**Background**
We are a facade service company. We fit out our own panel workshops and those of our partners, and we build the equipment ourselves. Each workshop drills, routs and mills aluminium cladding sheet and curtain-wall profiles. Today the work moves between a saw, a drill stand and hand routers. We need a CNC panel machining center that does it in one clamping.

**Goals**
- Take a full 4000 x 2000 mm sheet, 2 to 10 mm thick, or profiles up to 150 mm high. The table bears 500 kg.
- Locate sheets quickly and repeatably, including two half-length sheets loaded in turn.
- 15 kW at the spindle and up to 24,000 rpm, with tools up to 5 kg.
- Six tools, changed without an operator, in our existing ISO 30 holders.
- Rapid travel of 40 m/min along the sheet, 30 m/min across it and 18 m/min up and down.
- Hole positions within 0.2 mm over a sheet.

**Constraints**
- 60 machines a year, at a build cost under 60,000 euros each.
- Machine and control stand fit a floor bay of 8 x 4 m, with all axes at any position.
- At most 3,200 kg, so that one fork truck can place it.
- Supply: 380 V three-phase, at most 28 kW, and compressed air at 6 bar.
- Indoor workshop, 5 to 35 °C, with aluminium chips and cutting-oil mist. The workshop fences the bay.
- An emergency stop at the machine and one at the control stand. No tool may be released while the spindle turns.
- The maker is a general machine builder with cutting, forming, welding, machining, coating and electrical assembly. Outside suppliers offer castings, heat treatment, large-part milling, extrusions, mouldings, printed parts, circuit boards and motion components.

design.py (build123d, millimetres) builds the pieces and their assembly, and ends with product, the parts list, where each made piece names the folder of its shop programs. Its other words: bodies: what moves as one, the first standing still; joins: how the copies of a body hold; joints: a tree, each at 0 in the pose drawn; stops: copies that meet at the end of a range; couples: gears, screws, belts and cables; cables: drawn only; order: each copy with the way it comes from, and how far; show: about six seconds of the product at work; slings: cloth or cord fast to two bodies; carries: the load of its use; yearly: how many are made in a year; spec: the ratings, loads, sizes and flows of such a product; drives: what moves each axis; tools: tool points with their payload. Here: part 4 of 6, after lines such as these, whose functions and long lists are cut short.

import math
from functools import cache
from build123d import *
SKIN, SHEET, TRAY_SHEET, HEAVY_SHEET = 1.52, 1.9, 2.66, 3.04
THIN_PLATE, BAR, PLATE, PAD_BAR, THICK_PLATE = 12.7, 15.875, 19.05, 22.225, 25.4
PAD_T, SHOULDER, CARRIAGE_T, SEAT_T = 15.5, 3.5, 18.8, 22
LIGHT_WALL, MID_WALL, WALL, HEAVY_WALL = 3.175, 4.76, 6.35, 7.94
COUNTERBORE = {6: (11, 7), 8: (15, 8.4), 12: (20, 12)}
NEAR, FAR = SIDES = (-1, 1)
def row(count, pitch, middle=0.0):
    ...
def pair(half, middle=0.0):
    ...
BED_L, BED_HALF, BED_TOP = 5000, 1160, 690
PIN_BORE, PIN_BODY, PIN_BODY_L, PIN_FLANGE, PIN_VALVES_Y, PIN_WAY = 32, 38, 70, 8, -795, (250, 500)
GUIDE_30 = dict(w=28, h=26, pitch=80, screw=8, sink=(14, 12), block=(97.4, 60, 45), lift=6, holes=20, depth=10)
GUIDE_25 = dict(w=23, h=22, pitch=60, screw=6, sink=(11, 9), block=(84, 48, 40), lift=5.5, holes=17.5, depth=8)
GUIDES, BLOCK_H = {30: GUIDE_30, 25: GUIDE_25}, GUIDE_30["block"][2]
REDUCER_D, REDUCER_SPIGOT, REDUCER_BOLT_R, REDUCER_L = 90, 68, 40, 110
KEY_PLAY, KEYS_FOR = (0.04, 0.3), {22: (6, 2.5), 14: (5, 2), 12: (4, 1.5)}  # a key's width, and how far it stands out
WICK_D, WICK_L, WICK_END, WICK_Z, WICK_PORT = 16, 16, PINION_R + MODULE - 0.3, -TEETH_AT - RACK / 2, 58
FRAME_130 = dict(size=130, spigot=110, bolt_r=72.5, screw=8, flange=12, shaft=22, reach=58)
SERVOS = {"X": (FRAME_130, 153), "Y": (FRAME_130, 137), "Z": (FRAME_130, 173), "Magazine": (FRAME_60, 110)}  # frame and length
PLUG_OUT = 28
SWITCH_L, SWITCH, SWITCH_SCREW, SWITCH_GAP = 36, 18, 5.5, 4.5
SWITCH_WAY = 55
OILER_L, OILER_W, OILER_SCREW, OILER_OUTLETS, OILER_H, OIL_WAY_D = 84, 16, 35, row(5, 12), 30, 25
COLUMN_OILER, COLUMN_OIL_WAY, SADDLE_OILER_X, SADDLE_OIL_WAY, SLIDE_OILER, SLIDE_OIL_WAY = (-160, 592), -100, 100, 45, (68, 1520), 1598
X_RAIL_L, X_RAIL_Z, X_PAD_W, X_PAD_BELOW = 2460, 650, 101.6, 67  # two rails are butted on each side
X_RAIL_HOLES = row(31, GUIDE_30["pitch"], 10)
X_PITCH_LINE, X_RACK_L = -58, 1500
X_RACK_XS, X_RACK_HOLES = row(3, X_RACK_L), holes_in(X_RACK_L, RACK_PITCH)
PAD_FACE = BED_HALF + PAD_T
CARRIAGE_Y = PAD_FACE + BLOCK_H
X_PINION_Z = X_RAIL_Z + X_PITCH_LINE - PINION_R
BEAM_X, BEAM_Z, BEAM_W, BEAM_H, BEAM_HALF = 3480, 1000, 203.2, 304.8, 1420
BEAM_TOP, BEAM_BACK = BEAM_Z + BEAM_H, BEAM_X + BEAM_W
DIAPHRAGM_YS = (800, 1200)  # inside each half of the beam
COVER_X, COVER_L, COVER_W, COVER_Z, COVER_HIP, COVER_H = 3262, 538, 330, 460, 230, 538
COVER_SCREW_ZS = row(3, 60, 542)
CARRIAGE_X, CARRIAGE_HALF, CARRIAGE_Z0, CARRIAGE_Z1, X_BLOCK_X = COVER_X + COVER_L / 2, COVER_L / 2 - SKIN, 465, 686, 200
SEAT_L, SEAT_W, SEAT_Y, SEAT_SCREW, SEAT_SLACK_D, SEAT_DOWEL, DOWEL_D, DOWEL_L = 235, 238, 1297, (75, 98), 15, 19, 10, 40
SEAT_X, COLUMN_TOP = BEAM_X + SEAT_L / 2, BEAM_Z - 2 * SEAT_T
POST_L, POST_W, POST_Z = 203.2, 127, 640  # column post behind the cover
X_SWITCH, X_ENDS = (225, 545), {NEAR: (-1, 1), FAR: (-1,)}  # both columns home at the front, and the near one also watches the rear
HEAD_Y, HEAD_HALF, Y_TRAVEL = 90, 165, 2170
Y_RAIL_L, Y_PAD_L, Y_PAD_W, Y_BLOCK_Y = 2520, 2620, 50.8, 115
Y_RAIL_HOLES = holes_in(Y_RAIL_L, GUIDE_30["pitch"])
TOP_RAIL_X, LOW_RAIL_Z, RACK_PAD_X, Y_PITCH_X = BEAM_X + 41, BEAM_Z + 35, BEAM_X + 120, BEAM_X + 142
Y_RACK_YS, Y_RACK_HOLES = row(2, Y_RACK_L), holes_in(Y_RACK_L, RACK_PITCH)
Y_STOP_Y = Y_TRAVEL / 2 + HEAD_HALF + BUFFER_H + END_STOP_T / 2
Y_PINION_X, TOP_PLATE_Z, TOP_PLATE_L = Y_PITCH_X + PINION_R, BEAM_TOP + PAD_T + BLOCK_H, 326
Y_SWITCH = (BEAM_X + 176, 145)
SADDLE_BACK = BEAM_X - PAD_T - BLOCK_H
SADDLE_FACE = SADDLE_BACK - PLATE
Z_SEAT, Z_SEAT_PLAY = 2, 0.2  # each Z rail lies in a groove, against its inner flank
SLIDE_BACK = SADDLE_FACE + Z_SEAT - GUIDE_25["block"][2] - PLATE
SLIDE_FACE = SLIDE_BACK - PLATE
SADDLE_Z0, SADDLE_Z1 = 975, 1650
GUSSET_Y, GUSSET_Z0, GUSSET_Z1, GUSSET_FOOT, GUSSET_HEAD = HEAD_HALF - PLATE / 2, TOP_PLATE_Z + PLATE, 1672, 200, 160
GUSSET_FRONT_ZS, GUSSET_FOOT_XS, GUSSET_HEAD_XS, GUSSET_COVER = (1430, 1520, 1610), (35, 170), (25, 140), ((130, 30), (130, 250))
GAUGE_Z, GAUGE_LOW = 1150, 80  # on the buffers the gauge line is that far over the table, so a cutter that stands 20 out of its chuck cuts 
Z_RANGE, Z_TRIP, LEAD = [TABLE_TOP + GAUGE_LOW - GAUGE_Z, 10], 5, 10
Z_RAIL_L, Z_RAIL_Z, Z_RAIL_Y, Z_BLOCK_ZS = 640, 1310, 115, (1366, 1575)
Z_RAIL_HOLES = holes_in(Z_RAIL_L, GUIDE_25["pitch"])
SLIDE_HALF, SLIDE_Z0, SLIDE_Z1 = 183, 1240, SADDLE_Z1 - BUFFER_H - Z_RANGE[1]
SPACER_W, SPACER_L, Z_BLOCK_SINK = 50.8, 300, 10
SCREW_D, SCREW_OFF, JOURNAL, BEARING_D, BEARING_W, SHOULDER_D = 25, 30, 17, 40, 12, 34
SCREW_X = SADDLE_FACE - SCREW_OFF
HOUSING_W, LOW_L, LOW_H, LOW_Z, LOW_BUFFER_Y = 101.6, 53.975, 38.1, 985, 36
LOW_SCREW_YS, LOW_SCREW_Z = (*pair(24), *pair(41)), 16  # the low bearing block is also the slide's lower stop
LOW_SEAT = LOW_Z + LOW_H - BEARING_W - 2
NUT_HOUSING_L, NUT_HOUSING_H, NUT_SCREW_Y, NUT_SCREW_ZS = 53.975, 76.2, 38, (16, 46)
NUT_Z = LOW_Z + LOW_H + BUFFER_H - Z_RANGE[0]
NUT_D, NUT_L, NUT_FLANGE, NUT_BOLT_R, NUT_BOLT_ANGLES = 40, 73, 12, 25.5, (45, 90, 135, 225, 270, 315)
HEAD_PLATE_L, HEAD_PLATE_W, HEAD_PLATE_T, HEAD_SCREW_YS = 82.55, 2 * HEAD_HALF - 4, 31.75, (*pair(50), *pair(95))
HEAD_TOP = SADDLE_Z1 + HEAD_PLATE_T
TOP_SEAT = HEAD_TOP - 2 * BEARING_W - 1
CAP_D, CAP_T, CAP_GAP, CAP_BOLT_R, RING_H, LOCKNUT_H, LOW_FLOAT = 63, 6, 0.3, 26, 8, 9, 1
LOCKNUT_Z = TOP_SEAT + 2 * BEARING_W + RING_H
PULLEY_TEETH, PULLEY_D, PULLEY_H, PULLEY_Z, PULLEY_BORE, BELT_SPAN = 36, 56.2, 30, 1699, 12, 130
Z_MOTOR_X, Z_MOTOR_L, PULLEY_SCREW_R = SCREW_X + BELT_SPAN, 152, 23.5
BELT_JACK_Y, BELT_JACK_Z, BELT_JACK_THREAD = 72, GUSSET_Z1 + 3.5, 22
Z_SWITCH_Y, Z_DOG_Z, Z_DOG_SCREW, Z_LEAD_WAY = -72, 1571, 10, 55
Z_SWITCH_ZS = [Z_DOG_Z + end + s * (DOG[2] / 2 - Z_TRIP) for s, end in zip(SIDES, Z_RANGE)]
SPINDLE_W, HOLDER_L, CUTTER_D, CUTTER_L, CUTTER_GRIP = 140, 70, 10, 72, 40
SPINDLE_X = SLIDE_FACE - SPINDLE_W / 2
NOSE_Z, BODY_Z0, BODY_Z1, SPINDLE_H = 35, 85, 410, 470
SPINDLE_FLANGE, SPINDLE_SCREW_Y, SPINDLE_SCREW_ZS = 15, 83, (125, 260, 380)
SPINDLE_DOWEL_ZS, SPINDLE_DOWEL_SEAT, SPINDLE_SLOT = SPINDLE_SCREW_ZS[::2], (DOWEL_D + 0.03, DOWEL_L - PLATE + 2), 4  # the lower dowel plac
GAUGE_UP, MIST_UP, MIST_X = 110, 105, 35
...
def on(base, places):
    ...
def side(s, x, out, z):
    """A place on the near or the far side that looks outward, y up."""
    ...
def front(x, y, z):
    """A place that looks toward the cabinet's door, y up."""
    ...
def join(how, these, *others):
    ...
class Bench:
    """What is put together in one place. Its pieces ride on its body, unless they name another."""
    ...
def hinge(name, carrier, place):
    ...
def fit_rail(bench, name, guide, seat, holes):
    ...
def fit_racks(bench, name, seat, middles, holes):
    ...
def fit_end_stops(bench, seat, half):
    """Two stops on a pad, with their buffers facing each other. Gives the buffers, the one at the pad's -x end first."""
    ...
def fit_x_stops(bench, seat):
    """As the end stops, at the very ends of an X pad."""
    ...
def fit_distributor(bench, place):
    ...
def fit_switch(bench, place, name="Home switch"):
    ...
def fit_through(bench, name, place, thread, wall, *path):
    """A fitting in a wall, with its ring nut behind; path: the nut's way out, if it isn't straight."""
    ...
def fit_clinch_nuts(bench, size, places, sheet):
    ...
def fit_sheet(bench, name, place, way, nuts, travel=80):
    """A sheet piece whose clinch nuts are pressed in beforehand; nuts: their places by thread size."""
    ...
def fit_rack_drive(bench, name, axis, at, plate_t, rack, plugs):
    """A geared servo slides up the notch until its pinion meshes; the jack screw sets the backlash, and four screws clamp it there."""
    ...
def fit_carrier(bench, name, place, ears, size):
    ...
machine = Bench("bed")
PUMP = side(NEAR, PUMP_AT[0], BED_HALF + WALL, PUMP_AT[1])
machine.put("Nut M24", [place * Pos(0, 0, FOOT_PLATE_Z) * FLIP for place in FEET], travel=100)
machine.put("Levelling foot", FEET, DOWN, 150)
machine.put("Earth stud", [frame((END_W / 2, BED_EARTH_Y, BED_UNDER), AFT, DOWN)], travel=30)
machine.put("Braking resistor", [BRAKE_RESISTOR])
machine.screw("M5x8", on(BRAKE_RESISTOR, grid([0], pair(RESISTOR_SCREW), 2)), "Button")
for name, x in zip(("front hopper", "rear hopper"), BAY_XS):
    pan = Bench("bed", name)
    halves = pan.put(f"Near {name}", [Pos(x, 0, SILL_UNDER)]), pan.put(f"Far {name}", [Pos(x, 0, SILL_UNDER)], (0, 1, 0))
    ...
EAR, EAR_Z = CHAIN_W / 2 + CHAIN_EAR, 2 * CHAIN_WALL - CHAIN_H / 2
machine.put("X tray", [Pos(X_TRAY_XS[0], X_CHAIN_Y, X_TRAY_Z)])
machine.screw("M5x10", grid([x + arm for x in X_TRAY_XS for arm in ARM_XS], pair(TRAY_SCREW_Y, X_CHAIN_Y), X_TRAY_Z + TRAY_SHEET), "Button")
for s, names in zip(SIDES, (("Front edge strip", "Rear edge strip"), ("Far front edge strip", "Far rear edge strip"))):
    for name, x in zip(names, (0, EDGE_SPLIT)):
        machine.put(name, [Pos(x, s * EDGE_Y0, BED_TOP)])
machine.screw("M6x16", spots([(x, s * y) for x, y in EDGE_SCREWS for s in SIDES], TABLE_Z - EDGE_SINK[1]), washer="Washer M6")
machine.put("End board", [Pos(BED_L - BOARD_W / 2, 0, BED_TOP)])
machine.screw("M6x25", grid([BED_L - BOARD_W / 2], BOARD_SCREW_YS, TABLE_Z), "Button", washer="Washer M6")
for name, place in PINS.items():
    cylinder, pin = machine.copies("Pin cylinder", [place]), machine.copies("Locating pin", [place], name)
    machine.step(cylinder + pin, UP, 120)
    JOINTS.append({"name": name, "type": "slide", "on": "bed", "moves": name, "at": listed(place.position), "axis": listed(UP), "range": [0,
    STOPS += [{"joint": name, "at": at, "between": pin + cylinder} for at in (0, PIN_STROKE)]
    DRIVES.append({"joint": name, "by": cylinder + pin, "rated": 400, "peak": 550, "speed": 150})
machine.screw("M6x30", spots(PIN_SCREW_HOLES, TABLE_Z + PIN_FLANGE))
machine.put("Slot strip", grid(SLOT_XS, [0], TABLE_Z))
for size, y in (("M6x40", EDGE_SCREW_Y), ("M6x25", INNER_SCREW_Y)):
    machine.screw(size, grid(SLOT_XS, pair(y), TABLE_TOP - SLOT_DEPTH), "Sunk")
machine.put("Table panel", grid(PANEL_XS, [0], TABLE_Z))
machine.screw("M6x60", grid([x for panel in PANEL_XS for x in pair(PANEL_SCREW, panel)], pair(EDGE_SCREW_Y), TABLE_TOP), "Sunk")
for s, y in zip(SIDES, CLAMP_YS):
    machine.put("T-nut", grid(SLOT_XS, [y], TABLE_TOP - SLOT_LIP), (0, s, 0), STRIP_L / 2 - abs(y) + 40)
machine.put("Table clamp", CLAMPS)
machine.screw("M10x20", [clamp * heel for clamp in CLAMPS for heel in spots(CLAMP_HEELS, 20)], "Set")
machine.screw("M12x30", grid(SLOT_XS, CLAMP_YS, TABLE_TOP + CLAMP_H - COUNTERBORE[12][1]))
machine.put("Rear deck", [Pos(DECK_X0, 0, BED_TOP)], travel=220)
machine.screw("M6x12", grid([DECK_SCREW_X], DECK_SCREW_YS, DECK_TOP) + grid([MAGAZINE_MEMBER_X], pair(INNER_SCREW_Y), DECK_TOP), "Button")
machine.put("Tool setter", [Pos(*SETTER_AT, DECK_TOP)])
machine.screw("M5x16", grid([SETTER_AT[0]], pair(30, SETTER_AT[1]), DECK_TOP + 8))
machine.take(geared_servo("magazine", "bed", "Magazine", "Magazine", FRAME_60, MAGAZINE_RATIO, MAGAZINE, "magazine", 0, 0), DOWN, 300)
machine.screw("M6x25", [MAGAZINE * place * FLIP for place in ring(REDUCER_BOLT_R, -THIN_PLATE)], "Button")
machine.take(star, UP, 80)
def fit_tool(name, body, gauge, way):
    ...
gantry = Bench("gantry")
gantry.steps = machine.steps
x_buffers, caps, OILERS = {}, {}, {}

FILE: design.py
for s, hand in zip(SIDES, ("near", "far")):
    seat = side(s, BED_L / 2, PAD_FACE, X_RAIL_Z)
    for angle in (0, 180):
        fit_rail(machine, "X rail", GUIDE_30, seat * Rot(0, 0, angle) * Pos(X_RAIL_L / 2, 0, 0), X_RAIL_HOLES)
    racks = fit_racks(machine, "X rack", seat * Pos(0, X_PITCH_LINE, 0), X_RACK_XS, X_RACK_HOLES)
    gantry.put("Guide block 30", [side(s, x, PAD_FACE, X_RAIL_Z) for x in pair(X_BLOCK_X, CARRIAGE_X)], AFT, BED_L - COVER_X)
    x_buffers[s] = fit_x_stops(machine, seat)[::-s]
    column = Bench("gantry", f"{hand} column")
    plate = column.put("Carriage plate", [frame((CARRIAGE_X, s * (CARRIAGE_Y + CARRIAGE_T / 2), X_PINION_Z), AFT, (0, -1, 0))])
    post = column.put("Column post", [Pos(SEAT_X, s * (CARRIAGE_Y + CARRIAGE_T + POST_W / 2), POST_Z)], (0, s, 0))
    join("weld", plate, post)
    caps[s] = column.put("Column cap", [Pos(SEAT_X, s * SEAT_Y, COLUMN_TOP)])
    join("weld", caps[s], plate, post)
    for end in X_ENDS[s]:
        fit_switch(column, side(s, CARRIAGE_X + end * X_SWITCH[0], CARRIAGE_Y, X_SWITCH[1]) * FLIP)
    OILERS[s] = side(s, CARRIAGE_X + COLUMN_OILER[0], CARRIAGE_Y + CARRIAGE_T, COLUMN_OILER[1])
    fit_distributor(column, OILERS[s])
    gantry.take(column, (0, s, 0), 120)
    gantry.screw("M8x30", on(side(s, CARRIAGE_X, CARRIAGE_Y, X_RAIL_Z), spots(block_holes(GUIDE_30, [(x, 0) for x in pair(X_BLOCK_X)]), CARRIAGE_T)), washer="Lock washer")
    fit_rack_drive(gantry, f"{hand} X", "X", side(s, CARRIAGE_X, CARRIAGE_Y, X_PINION_Z), CARRIAGE_T, racks[::-s][-1], 90 + 90 * s)

bridge = Bench("gantry", "beam")
beam = bridge.put("Gantry beam", [Pos(BEAM_X + BEAM_W / 2, 0, BEAM_Z + BEAM_H / 2)])
for y in DIAPHRAGM_YS:
    join("weld", bridge.put("Diaphragm", [side(s, BEAM_X + BEAM_W / 2, y, BEAM_Z + BEAM_H / 2) for s in SIDES], travel=BEAM_HALF - y + 30), beam)
TOP_RAIL, RACK_PAD = (frame((x, 0, BEAM_TOP + PAD_T), (0, 1, 0), UP) for x in (TOP_RAIL_X, RACK_PAD_X))
LOW_RAIL = front(BEAM_X - PAD_T, 0, LOW_RAIL_Z)
feet = bridge.put("Beam foot", grid([SEAT_X], pair(SEAT_Y), BEAM_Z - SEAT_T), DOWN)
join("weld", beam, feet, bridge.put("Beam cap", [side(s, BEAM_X + BEAM_W / 2, BEAM_HALF - WALL, BEAM_Z + BEAM_H / 2) for s in SIDES]),
     bridge.put("Y rail pad", [seat * Pos(0, 0, -PAD_T) for seat in (TOP_RAIL, LOW_RAIL)]), bridge.put("Y rack pad", [RACK_PAD * Pos(0, 0, -PAD_T)]),
     bridge.put("Home dog", [frame((Y_SWITCH[0], y, BEAM_TOP), (0, 1, 0), UP) for y in pair(Y_TRAVEL / 2 + Y_SWITCH[1])]))
gantry.take(bridge, UP, 100)
# The corner screws are tightened with the gantry running free and square. Then the dowel holes are reamed, and the middle screws' washers shut the dowels in
SEATS = {s: Pos(SEAT_X, s * SEAT_Y, COLUMN_TOP) for s in SIDES}
gantry.screw("M12x45", [seat * Pos(x, y) * FLIP for seat in SEATS.values() for x, y in SEAT_SCREWS if x], washer="Wide washer")
for s, seat in SEATS.items():
    join("press", gantry.step(gantry.copies("Dowel", on(seat, spots(SEAT_DOWELS))), path=[[0, 0, -70], [-SEAT_L, 0, 0]]), caps[s])
gantry.screw("M12x45", [seat * Pos(x, y) * FLIP for seat in SEATS.values() for x, y in SEAT_SCREWS if not x], washer="Wide washer")

# ---------------------------------------------------------------- Y axis and saddle
saddle = Bench("saddle")
saddle.steps = machine.steps
for seat in (TOP_RAIL, LOW_RAIL):
    fit_rail(gantry, "Y rail", GUIDE_30, seat, Y_RAIL_HOLES)
    saddle.put("Guide block 30", [Pos(0, y, 0) * seat for y in pair(Y_BLOCK_Y, HEAD_Y)], (0, 1, 0), BEAM_HALF + 100)
y_racks = fit_racks(gantry, "Y rack", RACK_PAD * Pos(0, RACK_PAD_X - Y_PITCH_X, 0), Y_RACK_YS, Y_RACK_HOLES)
y_buffers = fit_end_stops(gantry, RACK_PAD, Y_STOP_Y)
TOP_PLATE, SADDLE = Pos(SADDLE_BACK, HEAD_Y, TOP_PLATE_Z), front(SADDLE_FACE, HEAD_Y, SADDLE_Z0)
deck = Bench("saddle", "top plate")
deck.put("Top plate", [TOP_PLATE])
deck.put("Gusset", [frame((SADDLE_BACK, y, GUSSET_Z0), AFT, (0, -1, 0)) for y in pair(GUSSET_Y, HEAD_Y)], UP)
deck.screw("M6x30", [TOP_PLATE * place * FLIP for place in grid(GUSSET_FOOT_XS, pair(GUSSET_Y))])
deck.put("Y chain bracket", [TOP_PLATE], DOWN)
deck.screw("M6x30", on(TOP_PLATE, spots(Y_BRACKET_SCREWS, PLATE)))
for y in pair(Y_SWITCH[1], HEAD_Y):
    fit_switch(deck, frame((Y_SWITCH[0], y, TOP_PLATE_Z), (0, 1, 0), DOWN))
OILERS["saddle"] = TOP_PLATE * Pos(SADDLE_OILER_X, 0, PLATE) * Rot(0, 0, 90)
fit_distributor(deck, OILERS["saddle"])
deck.put("Valve block", [TOP_PLATE * Pos(*VALVE_AT, PLATE)])
deck.screw("M4x20", on(TOP_PLATE, grid(pair(VALVE_SCREW, VALVE_AT[0]), [VALVE_AT[1]], PLATE + 10)))
saddle.take(deck, UP, 100)
saddle.screw("M8x30", on(TOP_PLATE, spots(TOP_BLOCK_SCREWS, PLATE)), washer="Lock washer")
fit_rack_drive(saddle, "Y", "Y", TOP_PLATE * Y_DRIVE_ON_PLATE, PLATE, y_racks[-1], -90)
saddle.put("Saddle plate", [SADDLE])
saddle.screw("M8x20", on(SADDLE, spots(LOW_BLOCK_SCREWS, -COUNTERBORE[8][1])))
saddle.screw("M8x25", on(SADDLE, spots(TOP_PLATE_SCREWS, -COUNTERBORE[8][1])))
saddle.screw("M6x25", on(SADDLE, spots(GUSSET_SCREWS, -COUNTERBORE[6][1])))

# ---------------------------------------------------------------- Z axis and slide
slide = Bench("slide")
slide.steps = machine.steps
for z in Z_SWITCH_ZS:
    fit_switch(saddle, SADDLE * Pos(Z_SWITCH_Y, z - SADDLE_Z0, 0) * Rot(0, 0, 90))
for y in pair(Z_RAIL_Y, HEAD_Y):
    fit_rail(saddle, "Z rail", GUIDE_25, frame((SADDLE_FACE + Z_SEAT, y, Z_RAIL_Z), UP, FORE), Z_RAIL_HOLES)
    slide.put("Guide block 25", [frame((SADDLE_FACE + Z_SEAT, y, z), UP, FORE) for z in Z_BLOCK_ZS], UP, 450)


def on_screw(z):
    return Pos(SCREW_X, HEAD_Y, z)


def fit_bearing(bench, kind, z, way):
    inner = bench.copies(f"{kind} inner ring", [on_screw(z)], "Z screw")
    bench.step(inner + bench.copies(f"{kind} outer ring", [on_screw(z)]), way)
    return inner


def fit_pulley(bench, name, place, body, bore):
    """Its set screw bears on the key, and ends under the roots of the teeth."""
    pulley = bench.put(name, [place], UP, body=body)
    bench.screw(f"M5x{PULLEY_SCREW_R - bore / 2 - KEYS_FOR[bore][1]:.0f}", [place * facing(AFT, [(PULLEY_SCREW_R, 0, PULLEY_H / 2)])[0]], "Set", body)
    return pulley


screw_unit = Bench("saddle", "ball screw")
screw, nut = screw_unit.copies("Ball screw", [on_screw(LOW_SEAT)], "Z screw"), screw_unit.copies("Ball nut", [on_screw(NUT_Z + NUT_HOUSING_H)], "slide")
screw_unit.step(screw + nut)
screw_unit.put("Nut housing", [on_screw(NUT_Z)], DOWN, 450, "slide")
screw_unit.screw("M6x25", on(on_screw(NUT_Z + NUT_HOUSING_H), ring(NUT_BOLT_R, NUT_FLANGE, NUT_BOLT_ANGLES)), body="slide")
join("press", fit_bearing(screw_unit, "Low bearing", LOW_SEAT, DOWN), screw)
screw_unit.put("Low bearing block", [on_screw(LOW_Z)], DOWN)
low_buffers = screw_unit.put("Buffer", on(on_screw(LOW_Z), grid([0], pair(LOW_BUFFER_Y), LOW_H)), travel=30)
screw_unit.put("Head plate", [on_screw(HEAD_TOP)], travel=120)
top_buffers = screw_unit.put("Buffer", facing(DOWN, [(SLIDE_BACK + PLATE / 2, y, SADDLE_Z1) for y in pair(Z_RAIL_Y, HEAD_Y)]), travel=30)
for z in (TOP_SEAT, TOP_SEAT + BEARING_W):
    fit_bearing(screw_unit, "Thrust bearing", z, UP)
screw_unit.put("Spacer ring", [on_screw(LOCKNUT_Z - RING_H)], body="Z screw")
screw_unit.put("Locknut", [on_screw(LOCKNUT_Z)], body="Z screw")
screw_unit.put("Bearing cap", [on_screw(HEAD_TOP + CAP_GAP)])
screw_unit.screw("M5x16", on(on_screw(HEAD_TOP + CAP_GAP), ring(CAP_BOLT_R, CAP_T)))
saddle.take(screw_unit, FORE, 120)
saddle.screw("M8x50", on(on_screw(HEAD_TOP), grid([SADDLE_BACK - PLATE / 2 - SCREW_X], HEAD_SCREW_YS)))
saddle.screw("M8x60", facing(FORE, [(SADDLE_FACE - LOW_L + COUNTERBORE[8][1], HEAD_Y + y, LOW_Z + LOW_SCREW_Z) for y in LOW_SCREW_YS]))
screw_pulley = fit_pulley(saddle, "Screw pulley", on_screw(PULLEY_Z), "Z screw", PULLEY_BORE)

Z_SERVO = frame((Z_MOTOR_X, HEAD_Y, GUSSET_Z1), (0, 1, 0), DOWN)
z_drive = Bench("saddle", "Z drive")
z_drive.put("Z motor plate", [Pos(Z_MOTOR_X, HEAD_Y, GUSSET_Z1)])
z_drive.step(z_drive.copies("Z servo case", [Z_SERVO]) + z_drive.copies("Z servo rotor", [Z_SERVO], "Z rotor"), DOWN)
z_drive.screw("M8x25", on(Z_SERVO, ring(FRAME_130["bolt_r"], FRAME_130["flange"])))
motor_pulley = fit_pulley(z_drive, "Motor pulley", Pos(Z_MOTOR_X, HEAD_Y, PULLEY_Z) * Rot(0, 0, 90), "Z rotor", FRAME_130["shaft"])
saddle.take(z_drive, UP, 250)
belt = saddle.put("Belt", [Pos(SCREW_X + BELT_SPAN / 2, HEAD_Y, PULLEY_Z + PULLEY_H / 2)], in_place="wound")  # an endless belt that goes on together with the motor's pulley
saddle.put("Set screw M8x30", facing(FORE, [(Z_MOTOR_X - Z_MOTOR_L / 2 - 30, y, BELT_JACK_Z) for y in pair(BELT_JACK_Y, HEAD_Y)]), travel=120)
saddle.screw("M6x25", grid([SADDLE_BACK + x for x in GUSSET_HEAD_XS], pair(GUSSET_Y, HEAD_Y), GUSSET_Z1 + THIN_PLATE), washer="Washer M6")
hinge("Z screw", "saddle", on_screw(TOP_SEAT))
hinge("Z rotor", "saddle", Pos(Z_MOTOR_X, HEAD_Y, GUSSET_Z1))
COUPLES += [{"follows": "Z screw", "drive": "Z", "ratio": -360 / LEAD, "between": screw + nut, "unit": True},
            {"follows": "Z rotor", "drive": "Z screw", "between": motor_pulley + screw_pulley, "belt": belt[0]}]

SLIDE, GAUGE = front(SLIDE_FACE, HEAD_Y, SLIDE_Z0), Pos(SPINDLE_X, HEAD_Y, GAUGE_Z)
spacers = slide.put("Block spacer", [front(SLIDE_BACK, y, SLIDE_Z1) for y in pair(Z_RAIL_Y, HEAD_Y)])
face = Bench("slide", "slide plate")
join("press", face.put("Slide plate", [SLIDE]), face.put("Dowel", on(SLIDE, grid([0], [GAUGE_Z + z - SLIDE_Z0 for z in SPINDLE_DOWEL_ZS], -PLATE)), AFT, 50))
OILERS["slide"] = frame((SLIDE_BACK, HEAD_Y - SLIDE_OILER[0], SLIDE_OILER[1]), UP, AFT)
fit_distributor(face, OILERS["slide"])
face.put("Z dog", [SLIDE * Pos(Z_SWITCH_Y, Z_DOG_Z - SLIDE_Z0, -PLATE)], AFT)
face.screw("M6x25", on(SLIDE, spots(Z_DOG_SCREWS, -COUNTERBORE[6][1])))
slide.take(face, FORE, 80)
slide.screw("M6x35", on(SLIDE, spots(Z_BLOCK_SCREWS, -Z_BLOCK_SINK)))
slide.screw("M8x25", on(SLIDE, spots(NUT_HOUSING_SCREWS, -COUNTERBORE[8][1])))
shaft = slide.copies("Spindle shaft", [GAUGE], "spindle")
slide.step(slide.copies("Spindle housing", [GAUGE]) + slide.copies("Spindle nose", [GAUGE]) + shaft, FORE)
slide.screw("M8x30", facing(FORE, [(SLIDE_FACE - SPINDLE_FLANGE, y, GAUGE_Z + z) for y in pair(SPINDLE_SCREW_Y, HEAD_Y) for z in SPINDLE_SCREW_ZS]))
PURGE, MIST = front(SPINDLE_X - SPINDLE_W / 2, HEAD_Y, GAUGE_Z + GAUGE_UP), side(FAR, SPINDLE_X + MIST_X, HEAD_Y + SPINDLE_W / 2, GAUGE_Z + MIST_UP)
slide.put("Purge gauge", [PURGE])
slide.screw("M4x20", on(PURGE, grid(pair(30), [0], 10)))
slide.put("Mist nozzle", [MIST])
slide.screw("M4x25", on(MIST, grid([0], pair(12), 16)))
MISTER = SLIDE * Pos(MISTER_AT[0], MISTER_AT[1] - SLIDE_Z0, 0)
slide.put("Mist unit", [MISTER])
slide.screw("M5x12", on(MISTER, grid(pair(MISTER_SCREW), [0], 3)), "Button")
join("clamp", shaft, fit_tool("tool 1", "spindle", GAUGE, DOWN))

# ---------------------------------------------------------------- carriers and covers
X_BRACKET = Pos(CARRIAGE_X, CARRIAGE_Y + CARRIAGE_T, X_CHAIN_Z + 2 * CHAIN_R - CHAIN_H / 2)
fit_sheet(gantry, "X chain bracket", X_BRACKET, (0, 1, 0), {5: facing(DOWN, [(X_CHAIN_MOVING + EAR_IN, y, X_BRACKET.position.Z - HEAVY_SHEET) for y in pair(EAR, X_CHAIN_Y)])})
gantry.screw("M6x16", facing((0, 1, 0), [(CARRIAGE_X + x, CARRIAGE_Y + CARRIAGE_T + HEAVY_SHEET, z) for x, z in X_BRACKET_SCREWS]), "Button")
fit_sheet(gantry, "Y tray", Pos(BEAM_BACK, 0, Y_TRAY_Z), AFT, {5: facing(DOWN, [(x, Y_CHAIN_FIXED - EAR_IN, Y_TRAY_Z) for x in pair(EAR, Y_CHAIN_X)])})
gantry.screw("M6x12", facing(AFT, [(BEAM_BACK + TRAY_SHEET, y, Y_TRAY_SCREW_Z) for y in Y_TRAY_SCREW_YS]), "Button")
fit_carrier(machine, "X carrier", Pos(X_CHAIN_BEND, X_CHAIN_Y, X_CHAIN_Z + CHAIN_R), {
    "bed": grid([X_CHAIN_FIXED + EAR_IN], pair(EAR, X_CHAIN_Y), X_CHAIN_Z + EAR_Z),
    "gantry": grid([X_CHAIN_MOVING + EAR_IN], pair(EAR, X_CHAIN_Y), X_CHAIN_Z + 2 * CHAIN_R + EAR_Z)}, "M5x10")
fit_carrier(gantry, "Y carrier", frame((Y_CHAIN_X, Y_CHAIN_BEND, Y_CHAIN_Z + CHAIN_R), (0, -1, 0), UP), {
    "gantry": grid(pair(EAR, Y_CHAIN_X), [Y_CHAIN_FIXED - EAR_IN], Y_CHAIN_Z + EAR_Z),
    "saddle": grid(pair(EAR, Y_CHAIN_X), [Y_CHAIN_MOVING - EAR_IN], Y_CHAIN_Z + 2 * CHAIN_R + EAR_Z)}, "M5x10")
for s, name in zip(SIDES, ("Near column cover", "Far column cover")):
    gantry.put(name, [Pos(COVER_X, s * CARRIAGE_Y, COVER_Z)], (0, s, 0), 350)
    for x, way in ((COVER_X, FORE), (COVER_X + COVER_L, AFT)):
        gantry.screw("M5x12", facing(way, [(x, s * (CARRIAGE_Y + CARRIAGE_T / 2), z) for z in COVER_SCREW_ZS]), "Button")

BOX_TOP, HOOD_TOP, Z_EAR_YS = BOX_Z + BOX_H, SLIDE_Z0 + HOOD_H, [HEAD_Y + y for y in Z_CHAIN_EARS]
for s, hand, y, ear in zip(SIDES, ("Near", "Far"), (-HEAD_HALF, HEAD_HALF + SKIN), Z_EAR_YS):
    cover = Bench("saddle", f"{hand.lower()} drive cover")
    roof = cover.put(f"{hand} drive cover roof", [Pos(BOX_X, HEAD_Y, BOX_Z)])
    fit_clinch_nuts(cover, 4, facing(DOWN, [(BOX_X + BOX_MOUTH_X, ear, BOX_TOP - SKIN)]), roof)
    join("weld", cover.put(f"{hand} drive cover side", [frame((BOX_X, HEAD_Y + y, BOX_Z), AFT, (0, -1, 0))], (0, s, 0)), roof)
    saddle.take(cover, (0, s, 0), 260)
    saddle.screw("M5x12", facing((0, s, 0), [(SADDLE_BACK + x, HEAD_Y + s * (HEAD_HALF + SKIN), GUSSET_Z0 + z) for x, z in GUSSET_COVER]), "Button")
fit_sheet(slide, "Spindle hood", Pos(HOOD_X, HEAD_Y, SLIDE_Z0), FORE, {4: facing(DOWN, [(Z_CHAIN_X, y, HOOD_TOP - SKIN) for y in Z_EAR_YS])}, 320)
for s in SIDES:
    slide.screw("M5x12", facing((0, s, 0), [(SLIDE_FACE + PLATE / 2, HEAD_Y + s * (SLIDE_HALF + SKIN), SLIDE_Z0 + z) for z in HOOD_SCREW_ZS]), "Button")
fit_carrier(saddle, "Z carrier", frame((Z_CHAIN_X + Z_CHAIN_R, Z_CHAIN_Y, Z_CHAIN_BEND), UP, AFT), {
    "saddle": grid([Z_CHAIN_X + 2 * Z_CHAIN_R], Z_EAR_YS, BOX_TOP + 2 * CHAIN_WALL), "slide": grid([Z_CHAIN_X], Z_EAR_YS, HOOD_TOP + 2 * CHAIN_WALL)}, "M4x8")

# ---------------------------------------------------------------- cabinet
cabinet, GEAR_FACE, DOOR = Bench("bed", "cabinet"), front(GEAR_X, 0, GEAR_Z), front(-CABINET_D - DOOR_GAP, 0, 0)
back = cabinet.put("Cabinet back", [Pos(0, 0, CABINET_Z)])
fit_clinch_nuts(cabinet, 4, facing(AFT, [(0, y, z) for y, z in VENT_NUTS]), back)
join("weld", back, fit_sheet(cabinet, "Mounting plate", GEAR_FACE, FORE, {size: [GEAR_FACE * place * FLIP for place in spots(points, -HEAVY_SHEET)] for size, points in GEAR_NUTS.items()}))
fit_through(cabinet, "Conduit gland", front(-SHEET, *REAR_WAY), CONDUIT_THREAD, SHEET)
fit_through(cabinet, "Bulkhead", front(-SHEET, *RESISTOR_WAY), SMALL_THREAD, SHEET)
shell = cabinet.put("Cabinet floor", [Pos(0, 0, CABINET_Z)], DOWN) + cabinet.put("Cabinet top", [Pos(0, 0, CABINET_Z)])
join("weld", back, shell)
fit_clinch_nuts(cabinet, 6, facing(AFT, [(SHEET - CABINET_D, y, z) for y, z in DOOR_SCREWS]) + spots(CABINET_FEET, CABINET_Z + SHEET), shell[:1])
fit_clinch_nuts(cabinet, 6, facing(AFT, [(SHEET - CABINET_D, y, z) for y, z in LOCKS]), shell[1:])
jambs = cabinet.put("Door jamb", [front(-CABINET_D, y, CABINET_Z + CABINET_H / 2) for y in pair(SHELL_HALF - JAMB / 2)])
for s, name, y, nuts, jamb in zip(SIDES, ("Near cabinet end", "Far cabinet end"), (-SHELL_HALF, CABINET_HALF), (NEAR_END_NUTS, FAR_END_NUTS), jambs):
    inside = {size: facing((0, -s, 0), [(x, s * SHELL_HALF, z) for x, z in points]) for size, points in nuts.items()}
    join("weld", fit_sheet(cabinet, name, frame((0, y, 0), AFT, (0, -1, 0)), (0, s, 0), inside), back, shell, [jamb])
cabinet.put("Buffer", [place * FLIP for place in spots(CABINET_FEET, CABINET_Z)], travel=30)
machine.take(cabinet, FORE, 100)
machine.screw("M6x12", facing(FORE, [(-SHEET, y, z) for y, z in CABINET_BOLTS]))
for name, places in (("Inlet filter", [front(-SHEET, *at) for at in VENTS_AT]), ("Button screw M4x16", facing(FORE, [(-SHEET - 8, y, z) for y, z in VENT_NUTS]))):
    machine.step(machine.copies(name, places), path=[[-120, 0, 0], [0, 0, 200], [-CABINET_D, 0, 0]])
for name, (w, h, d, ys) in GEAR.items():
    machine.put(name, on(GEAR_FACE, grid([-y for y in ys], [0])), travel=320)
machine.screw("M5x8", on(GEAR_FACE, spots(GEAR_NUTS[5], 2)), "Button")
PIN_VALVES = GEAR_FACE * Pos(-PIN_VALVES_Y, 0, 0) * Rot(0, 0, 90)
machine.put("Valve block", [PIN_VALVES], travel=320)
machine.screw("M4x16", on(PIN_VALVES, grid(pair(VALVE_SCREW), [0], 10)))
PCB = GEAR_FACE * Pos(-PCB_Y, 0, PCB_LIFT)
machine.put("Standoff", on(PCB, spots(PCB_HOLES, -PCB_LIFT)))
machine.put("Interface board", [PCB])
machine.screw("M3x6", on(PCB, spots(PCB_HOLES, PCB_T)))


def on_end(s, at):
    return side(s, at[0], CABINET_HALF, at[1])


machine.put("Stop legend", [on_end(NEAR, STOP_BUTTON_AT)])
fit_through(machine, "Stop button", on_end(NEAR, STOP_BUTTON_AT) * Pos(0, 0, 2), BUTTON_THREAD, HEAVY_SHEET + 2)
for s, name, at, thread in ((NEAR, "Conduit gland", CONDUIT_AT, CONDUIT_THREAD), (NEAR, "Handwheel socket", SOCKET_AT, SMALL_THREAD), *((NEAR, "Bulkhead", at, SMALL_THREAD) for at in BULKHEADS_AT),
                            (NEAR, "Air coupling", COUPLING_AT, SMALL_THREAD), (FAR, "Isolator", ISOLATOR_AT, BUTTON_THREAD)):
    fit_through(machine, name, on_end(s, at), thread, HEAVY_SHEET, (0, -65 * s, 0), (-170 - at[0], -60 * s, 340 - at[1]), (-CABINET_D, 0, 0))
AIR_UNIT, AIR_VALVE, EXHAUST, ENTRY = on_end(NEAR, AIR_UNIT_AT), on_end(NEAR, AIR_VALVE_AT), on_end(FAR, FAN_AT), on_end(FAR, (TRUNK_X, X_CHAIN_Z))
machine.step(machine.copies("Air unit", [AIR_UNIT]) + machine.copies("Air gauge", [AIR_UNIT * AIR_GAUGE]) + machine.copies("Air bowl", on(AIR_UNIT, AIR_BOWLS)), toward(AIR_UNIT))
machine.screw("M5x10", on(AIR_UNIT, spots(AIR_UNIT_SCREWS, 3)), "Button")
machine.put("Air valve", [AIR_VALVE])
machine.screw("M5x12", on(AIR_VALVE, grid(pair(AIR_VALVE_SCREW), [0], 6)), "Button")
machine.put("Mains inlet", [on_end(FAR, MAINS_AT)])
machine.screw("M5x12", on(on_end(FAR, MAINS_AT), grid(pair(INLET_SCREW), pair(INLET_SCREW), 6)), "Button")
machine.put("Earth stud", [GEAR_FACE * Pos(-EARTH_AT[0], EARTH_AT[1], 0)], travel=320)
machine.put("Fan", [EXHAUST], travel=130)
machine.screw("M4x16", on(EXHAUST, grid(pair(FAN_SCREW), pair(FAN_SCREW), 8)), "Button")
machine.put("Cable entry", [ENTRY])
machine.screw("M4x20", on(ENTRY, grid(pair(ENTRY_SCREW), [0], 12)), "Button")
machine.step(machine.copies("Oil pump", [PUMP]) + machine.copies("Oil tank", [PUMP * frame((-29, -32, 46), AFT, (0, 1, 0))]), toward(PUMP))
machine.screw("M5x8", on(PUMP, spots(PUMP_SCREWS, 3)), "Button")
machine.put("Oil manifold", [PUMP * Pos(*MANIFOLD_AT, 0)])
machine.screw("M5x25", on(PUMP, grid(pair(MANIFOLD_SCREW, MANIFOLD_AT[0]), [MANIFOLD_AT[1]], 20)))
door = Bench("bed", "door")
leaf = door.put("Cabinet door", [DOOR])
stiffeners = door.put("Door stiffener", on(DOOR, grid([0], STIFFENER_ZS)), AFT)

join("weld", leaf, stiffeners, door.put("Door stop", on(DOOR, spots(LOCKS + DOOR_SCREWS)), AFT),
     door.put("Door hook", [frame((-CABINET_D - DOOR_GAP, y, HOOK_Z), AFT, (0, -1, 0)) for y in HOOK_YS], AFT))
DOOR_STUD = DOOR * frame((DOOR_EARTH[0], STIFFENER_ZS[0] + SHEET, DOOR_EARTH[1]), UP, (0, 1, 0))
fit_clinch_nuts(door, 6, [DOOR_STUD * Pos(0, 0, -SHEET) * FLIP], stiffeners[:1])
door.put("Earth stud", [DOOR_STUD], travel=30)
join("glue", leaf, door.put("Door seal", [DOOR], AFT))
machine.steps += [{"group": door.name, "steps": door.steps}, {"put": ["@door"], "path": [[-2, 0, 0], [0, 0, HOOK_BARB + 1], [-80, 0, 0]]}]
machine.screw("M6x12", on(DOOR, spots(DOOR_SCREWS, SHEET)), "Button")
machine.put("Door lock", on(DOOR, spots(LOCKS, SHEET)), travel=30)

# ---------------------------------------------------------------- console
console, CONSOLE = Bench("bed", "console"), Pos(CONSOLE_X, 0, 0)
BACK, PANEL = side(FAR, CONSOLE_X, CONSOLE_OUTLINE[0][0], 0), CONSOLE * DESK * Pos(0, FASCIA_UP, 0)


def across_console(x):
    return frame((CONSOLE_X + x, 0, 0), (0, 1, 0), AFT)


floor = console.put("Base floor", [CONSOLE])
cheeks = console.put("Left base side", [across_console((SHEET - BASE_W) / 2)], UP) + console.put("Right base side", [across_console((BASE_W - SHEET) / 2)], UP)
skins = console.put("Base front", [CONSOLE], travel=250) + console.put("Base rear", [CONSOLE], travel=250)
join("weld", cheeks, floor, skins)
CONSOLE_GLAND = across_console(BASE_W / 2) * Pos(*BASE_ENTRY, 0)
fit_through(console, "Conduit gland", CONSOLE_GLAND, CONDUIT_THREAD, SHEET)
body = console.put("Console front", [CONSOLE])
fit_clinch_nuts(console, 4, [PANEL * place * FLIP for place in spots(FASCIA_SCREWS, -SHEET)], body)
fit_clinch_nuts(console, 5, [BACK * place * FLIP for place in spots(BACK_SCREWS, -SHEET)], body)
join("weld", body, cheeks, skins, *(console.put("Console side", [across_console(s * (CONSOLE_W - SHEET) / 2)], (s, 0, 0)) for s in SIDES))
shelf = console.put("Console shelf", [CONSOLE], (0, -1, 0))
join("weld", body, shelf)
controller, screen = console.copies("Controller", [PANEL]), console.copies("Screen", [PANEL * Pos(*SCREEN[:2], FASCIA_T - 7)])
knobs = [name for x, y, d in KNOBS for name in console.copies(f"Knob {d}", [PANEL * Pos(x, y, FASCIA_T)])]
console.step(controller + console.copies("Keys", [PANEL]) + screen + knobs, toward(PANEL), 120)
join("glue", controller, screen)
join("press", controller, knobs)
console.screw("M4x20", on(PANEL, spots(FASCIA_SCREWS, FASCIA_T)))
fit_through(console, "Stop button", PANEL * Pos(*PANEL_STOP, FASCIA_T), BUTTON_THREAD, FASCIA_T)
fit_through(console, "Reset button", PANEL * Pos(*PANEL_RESET, FASCIA_T), BUTTON_THREAD, FASCIA_T)
fit_through(console, "Key switch", CONSOLE * DESK * Pos(0, KEY_SWITCH_UP, 0), SMALL_THREAD, SHEET)
console.put("Console back", [BACK])
console.screw("M5x8", on(BACK, spots(BACK_SCREWS, SKIN)), "Button")
for name, at in (("Keyboard", KEYBOARD_AT), ("Mouse", MOUSE_AT)):
    join("rests", console.put(name, [CONSOLE * Pos(*at, SHELF_Z)], (0, -1, 0), 200), shelf)
machine.take(console, FORE, 100)


POWER, ENCODER, SIGNAL, AIR, OIL, EARTH = "#e06a10 rubber", "#2f7d45 rubber", "black rubber", "#2a6fd0 rubber", "#d8a820 rubber", "#8fb820 rubber"
CABLES = []


def way(body, *corners):
    """Corners on one body, each (x, y, z) or (x, y, z, radius)."""
    return [(body, Vector(corner[:3]), corner[3] if len(corner) > 3 else None) for corner in corners]


def cable(d, finish, corners):
    """Runs straight from corner to corner, and rounds each at its own radius or at 3.3 diameters."""
    headings = [(b[1] - a[1]).normalized() for a, b in zip(corners, corners[1:])]
    through = [(corners[0][0], corners[0][1], headings[0])]
    for (body, point, radius), before, after in zip(corners[1:], headings, headings[1:]):
        cut = (radius or 3.3 * d) * math.tan(math.radians(before.get_angle(after)) / 2)
        through += [(body, point - before * cut, before), (body, point + after * cut, after)]
    through.append((corners[-1][0], corners[-1][1], headings[-1]))
    kept = [b for a, b in zip([None, *through], through) if a is None or (b[1] - a[1]).dot(a[2]) > 1]
    CABLES.append({"d": d, "finish": finish, "through": [[body, [round(v, 1) for v in point], listed(heading)] for body, point, heading in kept]})


def lanes(v, sizes):
    """Lays cables side by side in one layer. Gives each its diameter, its place across and its place in depth."""
    start, out = -(sum(sizes.values()) + 2.5 * (len(sizes) - 1)) / 2, {}
    for name, d in sizes.items():
        out[name], start = (d, start + d / 2, v), start + d + 2.5
    return out


# The spindle's three phases and earth run as screened single cores, which bend round the Z carrier at ten diameters
CORES = {f"spindle {core}": 8 for core in ("U", "V", "W", "PE")}
TRUNK = {**lanes(-12, {"far X power": 10, "near X power": 10, **CORES, "Z power": 11, "Y power": 10}),
         **lanes(1, {"oil": 6, "near oil": 6, "far X home": 5, "near X home": 5, "near X limit": 5, "air": 10, "Y home": 5, "Y limit": 5, "Z home": 5, "Z limit": 5, "valves": 6}),
         **lanes(12, {"far X encoder": 7, "near X encoder": 7, "spindle sensors": 7, "thermistor": 5, "spindle fan": 6, "Z encoder": 7, "Y encoder": 7})}
ARCH = {**lanes(-7, {**CORES, "oil": 6}), **lanes(7, {"spindle sensors": 7, "thermistor": 5, "spindle fan": 6, "release air": 8, "purge air": 6, "mist air": 6})}
RISER_X, LOFT_Z, CELLAR_Z, PCB_X = 3745, 600, 222, GEAR_X - PCB_LIFT - PCB_T - 5


def terminal(name, k, end, x=None, off=0):
    """A terminal at the upper (1) or lower (-1) end of a unit on the mounting plate."""
    w, h, d, ys = GEAR[name]
    return x or GEAR_X - d + 26, ys[k] + off, GEAR_Z + end * h / 2


def board_terminal(name, off=0):
    x, end = PCB_TERMINALS[name]
    return PCB_X, PCB_Y - x + off, GEAR_Z + end * (PCB_W / 2 - 3)


def points(base, *corners):
    return [tuple((base * Pos(*corner)).position) for corner in corners]


def jumper(d, finish, a, b, level):
    cable(d, finish, way("bed", a, (*a[:2], level), (*b[:2], level), b))


def to_gantry(name, source):
    """From its source out of the cabinet's far end, along the tray and round the X carrier."""
    d, u, v = TRUNK[name]
    x, y, low, r = TRUNK_X - u, X_CHAIN_Y + u, X_CHAIN_Z + v, CHAIN_R - v
    if source[0] in PCB_TERMINALS:
        start = board_terminal(*source)
        over = [(*start[:2], LOFT_Z - 100), (x, start[1], LOFT_Z - 100), (x, start[1], low)]
        lead = [start, *(over if start[2] > GEAR_Z else [(*start[:2], low + 70), (x, start[1] + 70, low)])]
    elif source[0] in GEAR:
        start = terminal(*source, -1, x, math.copysign(12, v))
        lead = [start, (*start[:2], low)]
    else:
        lead = [*source, (x, source[-1][1] + 120, low)]
    return way("bed", *lead, (x, y, low, 120 + u), (X_CHAIN_BEND + r, y, low, r)) + way("gantry", (X_CHAIN_BEND + r, y, low + 2 * r, r))


def to_beam(name, source, top):
    """On from the X carrier, and up inside the far column's cover as far as top."""
    d, u, v = TRUNK[name]
    return to_gantry(name, source) + way("gantry", (RISER_X - v, X_CHAIN_Y + u, X_CHAIN_Z + 2 * CHAIN_R - v, 60 + v), (RISER_X - v, X_CHAIN_Y + u, top))


def to_saddle(name, source, y, *corners, rise=to_beam):
    """On along the beam, round the Y carrier and into the drive cover as far as y; a corner without an x stays in its lane."""
    d, u, v = TRUNK[name]
    x, low, r = Y_CHAIN_X + u, Y_CHAIN_Z + v, CHAIN_R - v
    return (rise(name, source, low) + way("gantry", (x, Y_TRAY_Y1 - 50, low, 300), (x, Y_CHAIN_BEND - r, low, r))
            + way("saddle", (x, Y_CHAIN_BEND - r, low + 2 * r, r), (x, HEAD_Y + y, low + 2 * r), *((cx or x, HEAD_Y + cy, cz) for cx, cy, cz in corners)))


def over_arch(name, z, *corners):
    """From height z in the drive cover over the Z carrier and down into the hood; corners are about the spindle's gauge point."""
    d, u, v = ARCH[name]
    y, r, rear, fore = Z_CHAIN_Y + u, Z_CHAIN_R + v, Z_CHAIN_X + 2 * Z_CHAIN_R + v, Z_CHAIN_X - v
    return (way("saddle", (rear, y, z), (rear, y, Z_CHAIN_BEND + r, r))
            + way("slide", (fore, y, Z_CHAIN_BEND + r, r), (fore, y, HOOD_TOP - 25), *points(GAUGE, *corners)))


def to_near_column(name, source, k, z, rise=to_beam):
    """Along the beam beside the Y carrier, and down into the near column's cover as far as z."""
    x, y, floor = BEAM_BACK + 14 + 10 * (k % 3), -X_CHAIN_Y - 12 - 10 * k, Y_TRAY_Z + TRAY_SHEET + 7 + 12 * (k // 3)
    return rise(name, source, Y_CHAIN_Z + TRUNK[name][2]) + way("gantry", (x, Y_TRAY_Y1 - 50, floor), (x, Y_TRAY_Y0 + 60, floor), (RISER_X - 12, y, floor), (RISER_X - 12, y, z))


PLUG_R = FRAME_130["size"] / 2 + PLUG_OUT
for k, (kind, finish) in enumerate((("power", POWER), ("encoder", ENCODER))):
    y, z = CARRIAGE_Y + REDUCER_L + plug_zs(SERVOS["X"][1])[k], X_PINION_Z
    plug = lambda s: way("gantry", (CARRIAGE_X + PLUG_R + 40, s * y, z), (CARRIAGE_X + PLUG_R, s * y, z))
    cable(TRUNK[f"far X {kind}"][0], finish, to_beam(f"far X {kind}", ("Servo drive", 0), z) + plug(FAR))
    cable(TRUNK[f"near X {kind}"][0], finish, to_near_column(f"near X {kind}", ("Servo drive", 1), k, z) + plug(NEAR))
    z = TOP_PLATE_Z + REDUCER_L + plug_zs(SERVOS["Y"][1])[k]
    cable(TRUNK[f"Y {kind}"][0], finish, to_saddle(f"Y {kind}", ("Servo drive", 2), 0, (None, 0, z), (Y_PINION_X + PLUG_R, 0, z)))
    z, y = GUSSET_Z1 - plug_zs(SERVOS["Z"][1])[k], PLUG_R + 40
    cable(TRUNK[f"Z {kind}"][0], finish, to_saddle(f"Z {kind}", ("Servo drive", 3), y, (None, y, z), (Z_MOTOR_X, y, z), (Z_MOTOR_X, PLUG_R, z)))


def to_x_switch(s, end, y, z):
    x, inner = CARRIAGE_X + end * X_SWITCH[0], s * (CARRIAGE_Y - SWITCH / 2)
    hole = x - end * (SWITCH_WAY - 5)
    return way("gantry", (hole, y, z), (hole, y, X_SWITCH[1]), (hole, inner, X_SWITCH[1]), (x - end * SWITCH_L / 2, inner, X_SWITCH[1]))


def under_far_column(name):
    return X_CHAIN_Y + TRUNK[name][1], X_CHAIN_Z + 2 * CHAIN_R - TRUNK[name][2]


def to_z_switch(z):
    """Through the saddle plate, and up into the switch at that height."""
    hole, face = z - SWITCH_WAY, SADDLE_FACE - SWITCH / 2
    return [(x, -Z_SWITCH_Y, level) for x, level in ((SADDLE_BACK + 25, hole), (face, hole), (face, z - SWITCH_L / 2))]


UNDER_NEAR_COLUMN, BACK_GAP_X = (50 - X_CHAIN_Y, COVER_Z + 15), SADDLE_BACK + SADDLE_OIL_WAY
cable(5, SIGNAL, to_gantry("far X home", ("far X home",)) + to_x_switch(FAR, -1, *under_far_column("far X home")))
for k, (end, kind) in enumerate(zip(SIDES, ("home", "limit")), 2):
    cable(5, SIGNAL, to_near_column(f"near X {kind}", ("near X ends", 3 * end), k, UNDER_NEAR_COLUMN[1]) + to_x_switch(NEAR, end, *UNDER_NEAR_COLUMN))
    y, z = end * Y_SWITCH[1], TOP_PLATE_Z - 12
    cable(5, SIGNAL, to_saddle(f"Y {kind}", ("Y ends", 3 * end), 100 * end, (None, 100 * end, z - 18), (Y_SWITCH[0] + 45, y, z), (Y_SWITCH[0] + SWITCH / 2, y, z)))
cable(5, SIGNAL, to_saddle("Z home", ("Z ends", -3), -Z_SWITCH_Y, *((x, -Z_SWITCH_Y, Z_SWITCH_ZS[1] - 115) for x in (None, SADDLE_BACK + 25)), *to_z_switch(Z_SWITCH_ZS[1])))
cable(5, SIGNAL, to_saddle("Z limit", ("Z ends", 3), -Z_SWITCH_Y, *((x, -Z_SWITCH_Y, GUSSET_Z0 + 70) for x in (None, BACK_GAP_X + 90)), (BACK_GAP_X, Z_LEAD_WAY, GUSSET_Z0 + 70),
                           (BACK_GAP_X, Z_LEAD_WAY, BEAM_TOP), (SADDLE_BACK + 25, -Z_SWITCH_Y, BEAM_TOP - 70), *to_z_switch(Z_SWITCH_ZS[0])))
VALVE_X, VALVE_TOP = SADDLE_BACK + VALVE_AT[0], GUSSET_Z0 + VALVE_H
cable(6, SIGNAL, to_saddle("valves", ("valves",), VALVE_AT[1] - 10, (None, VALVE_AT[1] - 10, VALVE_TOP - 15), (VALVE_X + 27.5, VALVE_AT[1] - 10, VALVE_TOP - 15)))
AIR_PORT = (AIR_VALVE_AT[0], -CABINET_HALF, AIR_VALVE_AT[1])
cable(10, AIR, to_saddle("air", [AIR_PORT, (AIR_PORT[0], AIR_PORT[1] + 80, AIR_PORT[2])], VALVE_AT[1], (VALVE_X + 27.5, VALVE_AT[1], GUSSET_Z0 + 25)))


def to_slide(name, source, z, *corners):
    y = Z_CHAIN_Y + ARCH[name][1] - HEAD_Y
    return to_saddle(name, source, y, (None, y, z)) + over_arch(name, z, *corners)


def into_plug_box(x, y):
    return (x, y, BODY_Z1), (x, y, BODY_Z1 - 50)


for name, x in zip(CORES, row(4, 10)):
    cable(CORES[name], POWER, to_slide(name, ("Spindle inverter", 0), 1600, *into_plug_box(x, -92)))
FAN_FEED = terminal("Terminal block", 0, -1, off=45)
for name, source, x in (("spindle sensors", ("spindle sensors",), 23), ("thermistor", ("Spindle inverter", 0), 31), ("spindle fan", [FAN_FEED, (*FAN_FEED[:2], CELLAR_Z + 20)], 39)):
    cable(ARCH[name][0], SIGNAL, to_slide(name, source, 1615, *into_plug_box(x, -80)))
MIST_INLET = (25, -MISTER_AT[0] + 10, MISTER_AT[1] - 20 - GAUGE_Z)
for x, name, corners in zip(row(3, 19, VALVE_X), ("release air", "purge air", "mist air"), (
        ((30, -100, BODY_Z1 + 30), (15, -58, BODY_Z1 + 30)), ((-76, -95, BODY_Z1 + 15), (-76, -20, BODY_Z1 - 60), (-76, -20, GAUGE_UP + 15)), ((*MIST_INLET[:2], HOOD_TOP - 25 - GAUGE_Z), MIST_INLET))):
    y, z = HEAD_Y + VALVE_AT[1] - 10, 1640
    cable(ARCH[name][0], AIR, way("saddle", (x, y, VALVE_TOP), (x, y, z), (x, Z_CHAIN_Y + ARCH[name][1], z)) + over_arch(name, z, *corners))
MIST_OUT, NOZZLE_Y = MISTER_AT[1] - 35 - GAUGE_Z, SPINDLE_W / 2 + 8  # the cutting oil's capillary lies inside this air tube
cable(6, AIR, way("slide", *points(GAUGE, (MIST_X, -MISTER_AT[0] - 30, MIST_OUT), (MIST_X, NOZZLE_Y, MIST_OUT), (MIST_X, NOZZLE_Y, MIST_UP + 20))))


def through_end(at, outside, inside):
    return [(at[0], -CABINET_HALF - outside, at[1]), (at[0], -CABINET_HALF + inside, at[1])]


cable(8, "#c9cbc8 rubber", way("bed", *points(AIR_UNIT, (100, 0, 42), (128, 0, 42), (128, AIR_VALVE_AT[1] - AIR_UNIT_AT[1], 17), (93, AIR_VALVE_AT[1] - AIR_UNIT_AT[1], 17))))
cable(6, AIR, way("bed", *through_end((AIR_PORT[0] + 10, AIR_PORT[2] - 9), 0, 45), *through_end(COUPLING_AT, -14, 45)[::-1]))
cable(8, SIGNAL, way("bed", *points(PUMP, (-66, 30, 48), (-105, 30, 48)), *through_end(BULKHEADS_AT[1], 70, 110), (-55, -970, CELLAR_Z + 40), terminal("Terminal block", 0, -1, -55, -60)))

# Way oil: the main line runs from the pump's manifold to the far column's distributor, and from there to the near column's, and by the saddle's to the slide's
OIL_PORT_Y, UNDER_POST = CARRIAGE_Y + CARRIAGE_T + OILER_W / 2, POST_Z - 7.5
OILER_X, OILER_Z = CARRIAGE_X + COLUMN_OILER[0], COLUMN_OILER[1]


def to_column_oiler(s, y, z):
    x = OILER_X - OILER_L / 2
    return way("gantry", (x - 30, y, z), (x - 30, s * OIL_PORT_Y, OILER_Z - 70), (x - 30, s * OIL_PORT_Y, OILER_Z), (x, s * OIL_PORT_Y, OILER_Z))


def from_column_oiler(name, corners, top):
    """Under the far column's post, and up its cover."""
    d, u, v = TRUNK[name]
    x, y = RISER_X - v, X_CHAIN_Y + u
    return way("gantry", *corners, (x - 55, corners[-1][1], UNDER_POST), (x, y, UNDER_POST), (x, y, top))


cable(6, OIL, way("bed", *points(PUMP, (30, 10, 24), (50, 10, 24), (50, -31, 10))))
cable(6, OIL, to_gantry("oil", [*points(PUMP, (90, -31, 10), (90, 25, 10), (-60, 190, 10)), *through_end(BULKHEADS_AT[0], 66, 60), (-120, -1030, CELLAR_Z + 20)]) + to_column_oiler(FAR, *under_far_column("oil")))
cable(6, OIL, to_near_column("near oil", [(OILER_X + x, OIL_PORT_Y + y, z) for x, y, z in ((OILER_L / 2, 0, OILER_Z), (65, 0, OILER_Z), (65, 25, UNDER_POST))], 4, UNDER_NEAR_COLUMN[1], from_column_oiler)
      + to_column_oiler(NEAR, *UNDER_NEAR_COLUMN))
SADDLE_OILER, SADDLE_PORT_Z = SADDLE_BACK + SADDLE_OILER_X, GUSSET_Z0 + OILER_W / 2
cable(6, OIL, to_saddle("oil", [(OILER_X + x, OIL_PORT_Y + y, z) for x, y, z in ((0, 0, OILER_Z + OILER_W / 2), (0, 0, UNDER_POST), (45, 15, UNDER_POST))], -105,
                        *((x, -105, GUSSET_Z0 + 48) for x in (None, SADDLE_OILER + 45)), (SADDLE_OILER + 45, 0, SADDLE_PORT_Z), (SADDLE_OILER + OILER_W / 2, 0, SADDLE_PORT_Z), rise=from_column_oiler))
SLIDE_PORT_X = SLIDE_BACK + OILER_W / 2 - SPINDLE_X
cable(6, OIL, way("saddle", *((SADDLE_OILER, HEAD_Y - y, SADDLE_PORT_Z) for y in (OILER_L / 2, 70))) + over_arch("oil", GUSSET_Z0 + 85, *((x, -SLIDE_OILER[0], z - GAUGE_Z) for x, z in (
    (SLIDE_PORT_X - 42, SLIDE_OIL_WAY), (SLIDE_PORT_X, SLIDE_OIL_WAY), (SLIDE_PORT_X, SLIDE_OILER[1] + OILER_L / 2)))))


def oil_line(body, oiler, outlet, *corners):
    """From a metering valve to one point; it leaves the valve straight."""
    cable(4, OIL, way(body, *points(OILERS[oiler], *((OILER_OUTLETS[outlet], 0, OILER_H + out) for out in (0, 22))), *corners))


NIPPLE, BLOCK_END = 8, {size: guide["block"][0] / 2 for size, guide in GUIDES.items()}  # each block is fed at its inner end, that far under its top
for s in SIDES:
    outside, inside, outlets = s * (CARRIAGE_Y + CARRIAGE_T + OILER_H + 22), s * (CARRIAGE_Y - NIPPLE), range(5)[::-s]
    for end, outlet in zip(SIDES, outlets[3:]):
        x = CARRIAGE_X + COLUMN_OIL_WAY + 4 * end
        oil_line("gantry", s, outlet, (x, outside, X_RAIL_Z), (x, inside, X_RAIL_Z), (CARRIAGE_X + end * (X_BLOCK_X - BLOCK_END[30]), inside, X_RAIL_Z))
    x, wick, port = CARRIAGE_X - X_SWITCH[0] + SWITCH_WAY + 5, s * (CARRIAGE_Y + WICK_Z), X_PINION_Z - WICK_PORT
    oil_line("gantry", s, outlets[2], (x, outside, X_SWITCH[1]), (x, inside, X_SWITCH[1]), (x, inside, port - 22), (x + 50, wick, port - 22), (CARRIAGE_X, wick, port - 22), (CARRIAGE_X, wick, port))
OVER_PLATE, UNDER_PLATE, LOW_NIPPLE_X = GUSSET_Z0 + OILER_H + 22, TOP_PLATE_Z - NIPPLE, SADDLE_BACK + NIPPLE
for end in SIDES:
    nipple, x, y = HEAD_Y + end * (Y_BLOCK_Y - BLOCK_END[30]), BACK_GAP_X + 3, HEAD_Y + 7 * end
    oil_line("saddle", "saddle", 2 + 2 * end, (x, y, OVER_PLATE), (x, y, UNDER_PLATE), (TOP_RAIL_X, y, UNDER_PLATE), (TOP_RAIL_X, nipple, UNDER_PLATE))
    x, y = BACK_GAP_X - 6, HEAD_Y + 3 * end
    oil_line("saddle", "saddle", 2 + end, (x, y, OVER_PLATE), (x, y, BEAM_TOP), *((LOW_NIPPLE_X, HEAD_Y + 30 * end, z) for z in (LOW_RAIL_Z + 70, LOW_RAIL_Z)), (LOW_NIPPLE_X, nipple, LOW_RAIL_Z))
Y_WICK_X, Y_WICK_Z = Y_PINION_X + WICK_PORT, TOP_PLATE_Z + WICK_Z
oil_line("saddle", "saddle", 2, *((x, HEAD_Y + y, z) for x, y, z in (
    (BACK_GAP_X + 6, 0, OVER_PLATE), (BACK_GAP_X + 6, 0, UNDER_PLATE), (Y_PITCH_X - 45, 0, UNDER_PLATE), (Y_PITCH_X - 45, 105, UNDER_PLATE), (Y_WICK_X - 25, 105, UNDER_PLATE),
    (Y_WICK_X + 22, 105, Y_WICK_Z), (Y_WICK_X + 22, 0, Y_WICK_Z), (Y_WICK_X, 0, Y_WICK_Z))))
Z_NIPPLE_X, BEHIND_SCREW = SLIDE_BACK + PLATE + NIPPLE, SLIDE_BACK + 7
for end, z in zip(SIDES, Z_BLOCK_ZS):
    nipple, level = z - end * BLOCK_END[25], SLIDE_OILER[1] + OILER_OUTLETS[2 + 2 * end]
    into_block = lambda y: [(Z_NIPPLE_X, HEAD_Y + y, nipple - end * short) for short in (28, 0)]
    oil_line("slide", "slide", 2 + end, *into_block(-Z_RAIL_Y))
    oil_line("slide", "slide", 2 + 2 * end, *((BEHIND_SCREW, HEAD_Y + y, level) for y in (-20, 25)), into_block(75)[0], *into_block(Z_RAIL_Y))
NUT_PORT_Z = NUT_Z + NUT_HOUSING_H + NUT_FLANGE / 2
oil_line("slide", "slide", 2, (SCREW_X, HEAD_Y - 55, SLIDE_OILER[1] - 35), (SCREW_X, HEAD_Y - 55, NUT_PORT_Z), (SCREW_X, HEAD_Y - 31, NUT_PORT_Z))

# Magazine and tool setter, over the cross ties
SERVO_FOOT, POST_BACK = MAGAZINE_FACE - REDUCER_L - SERVOS["Magazine"][1] - 18, MAGAZINE_X + MAGAZINE_POST / 2
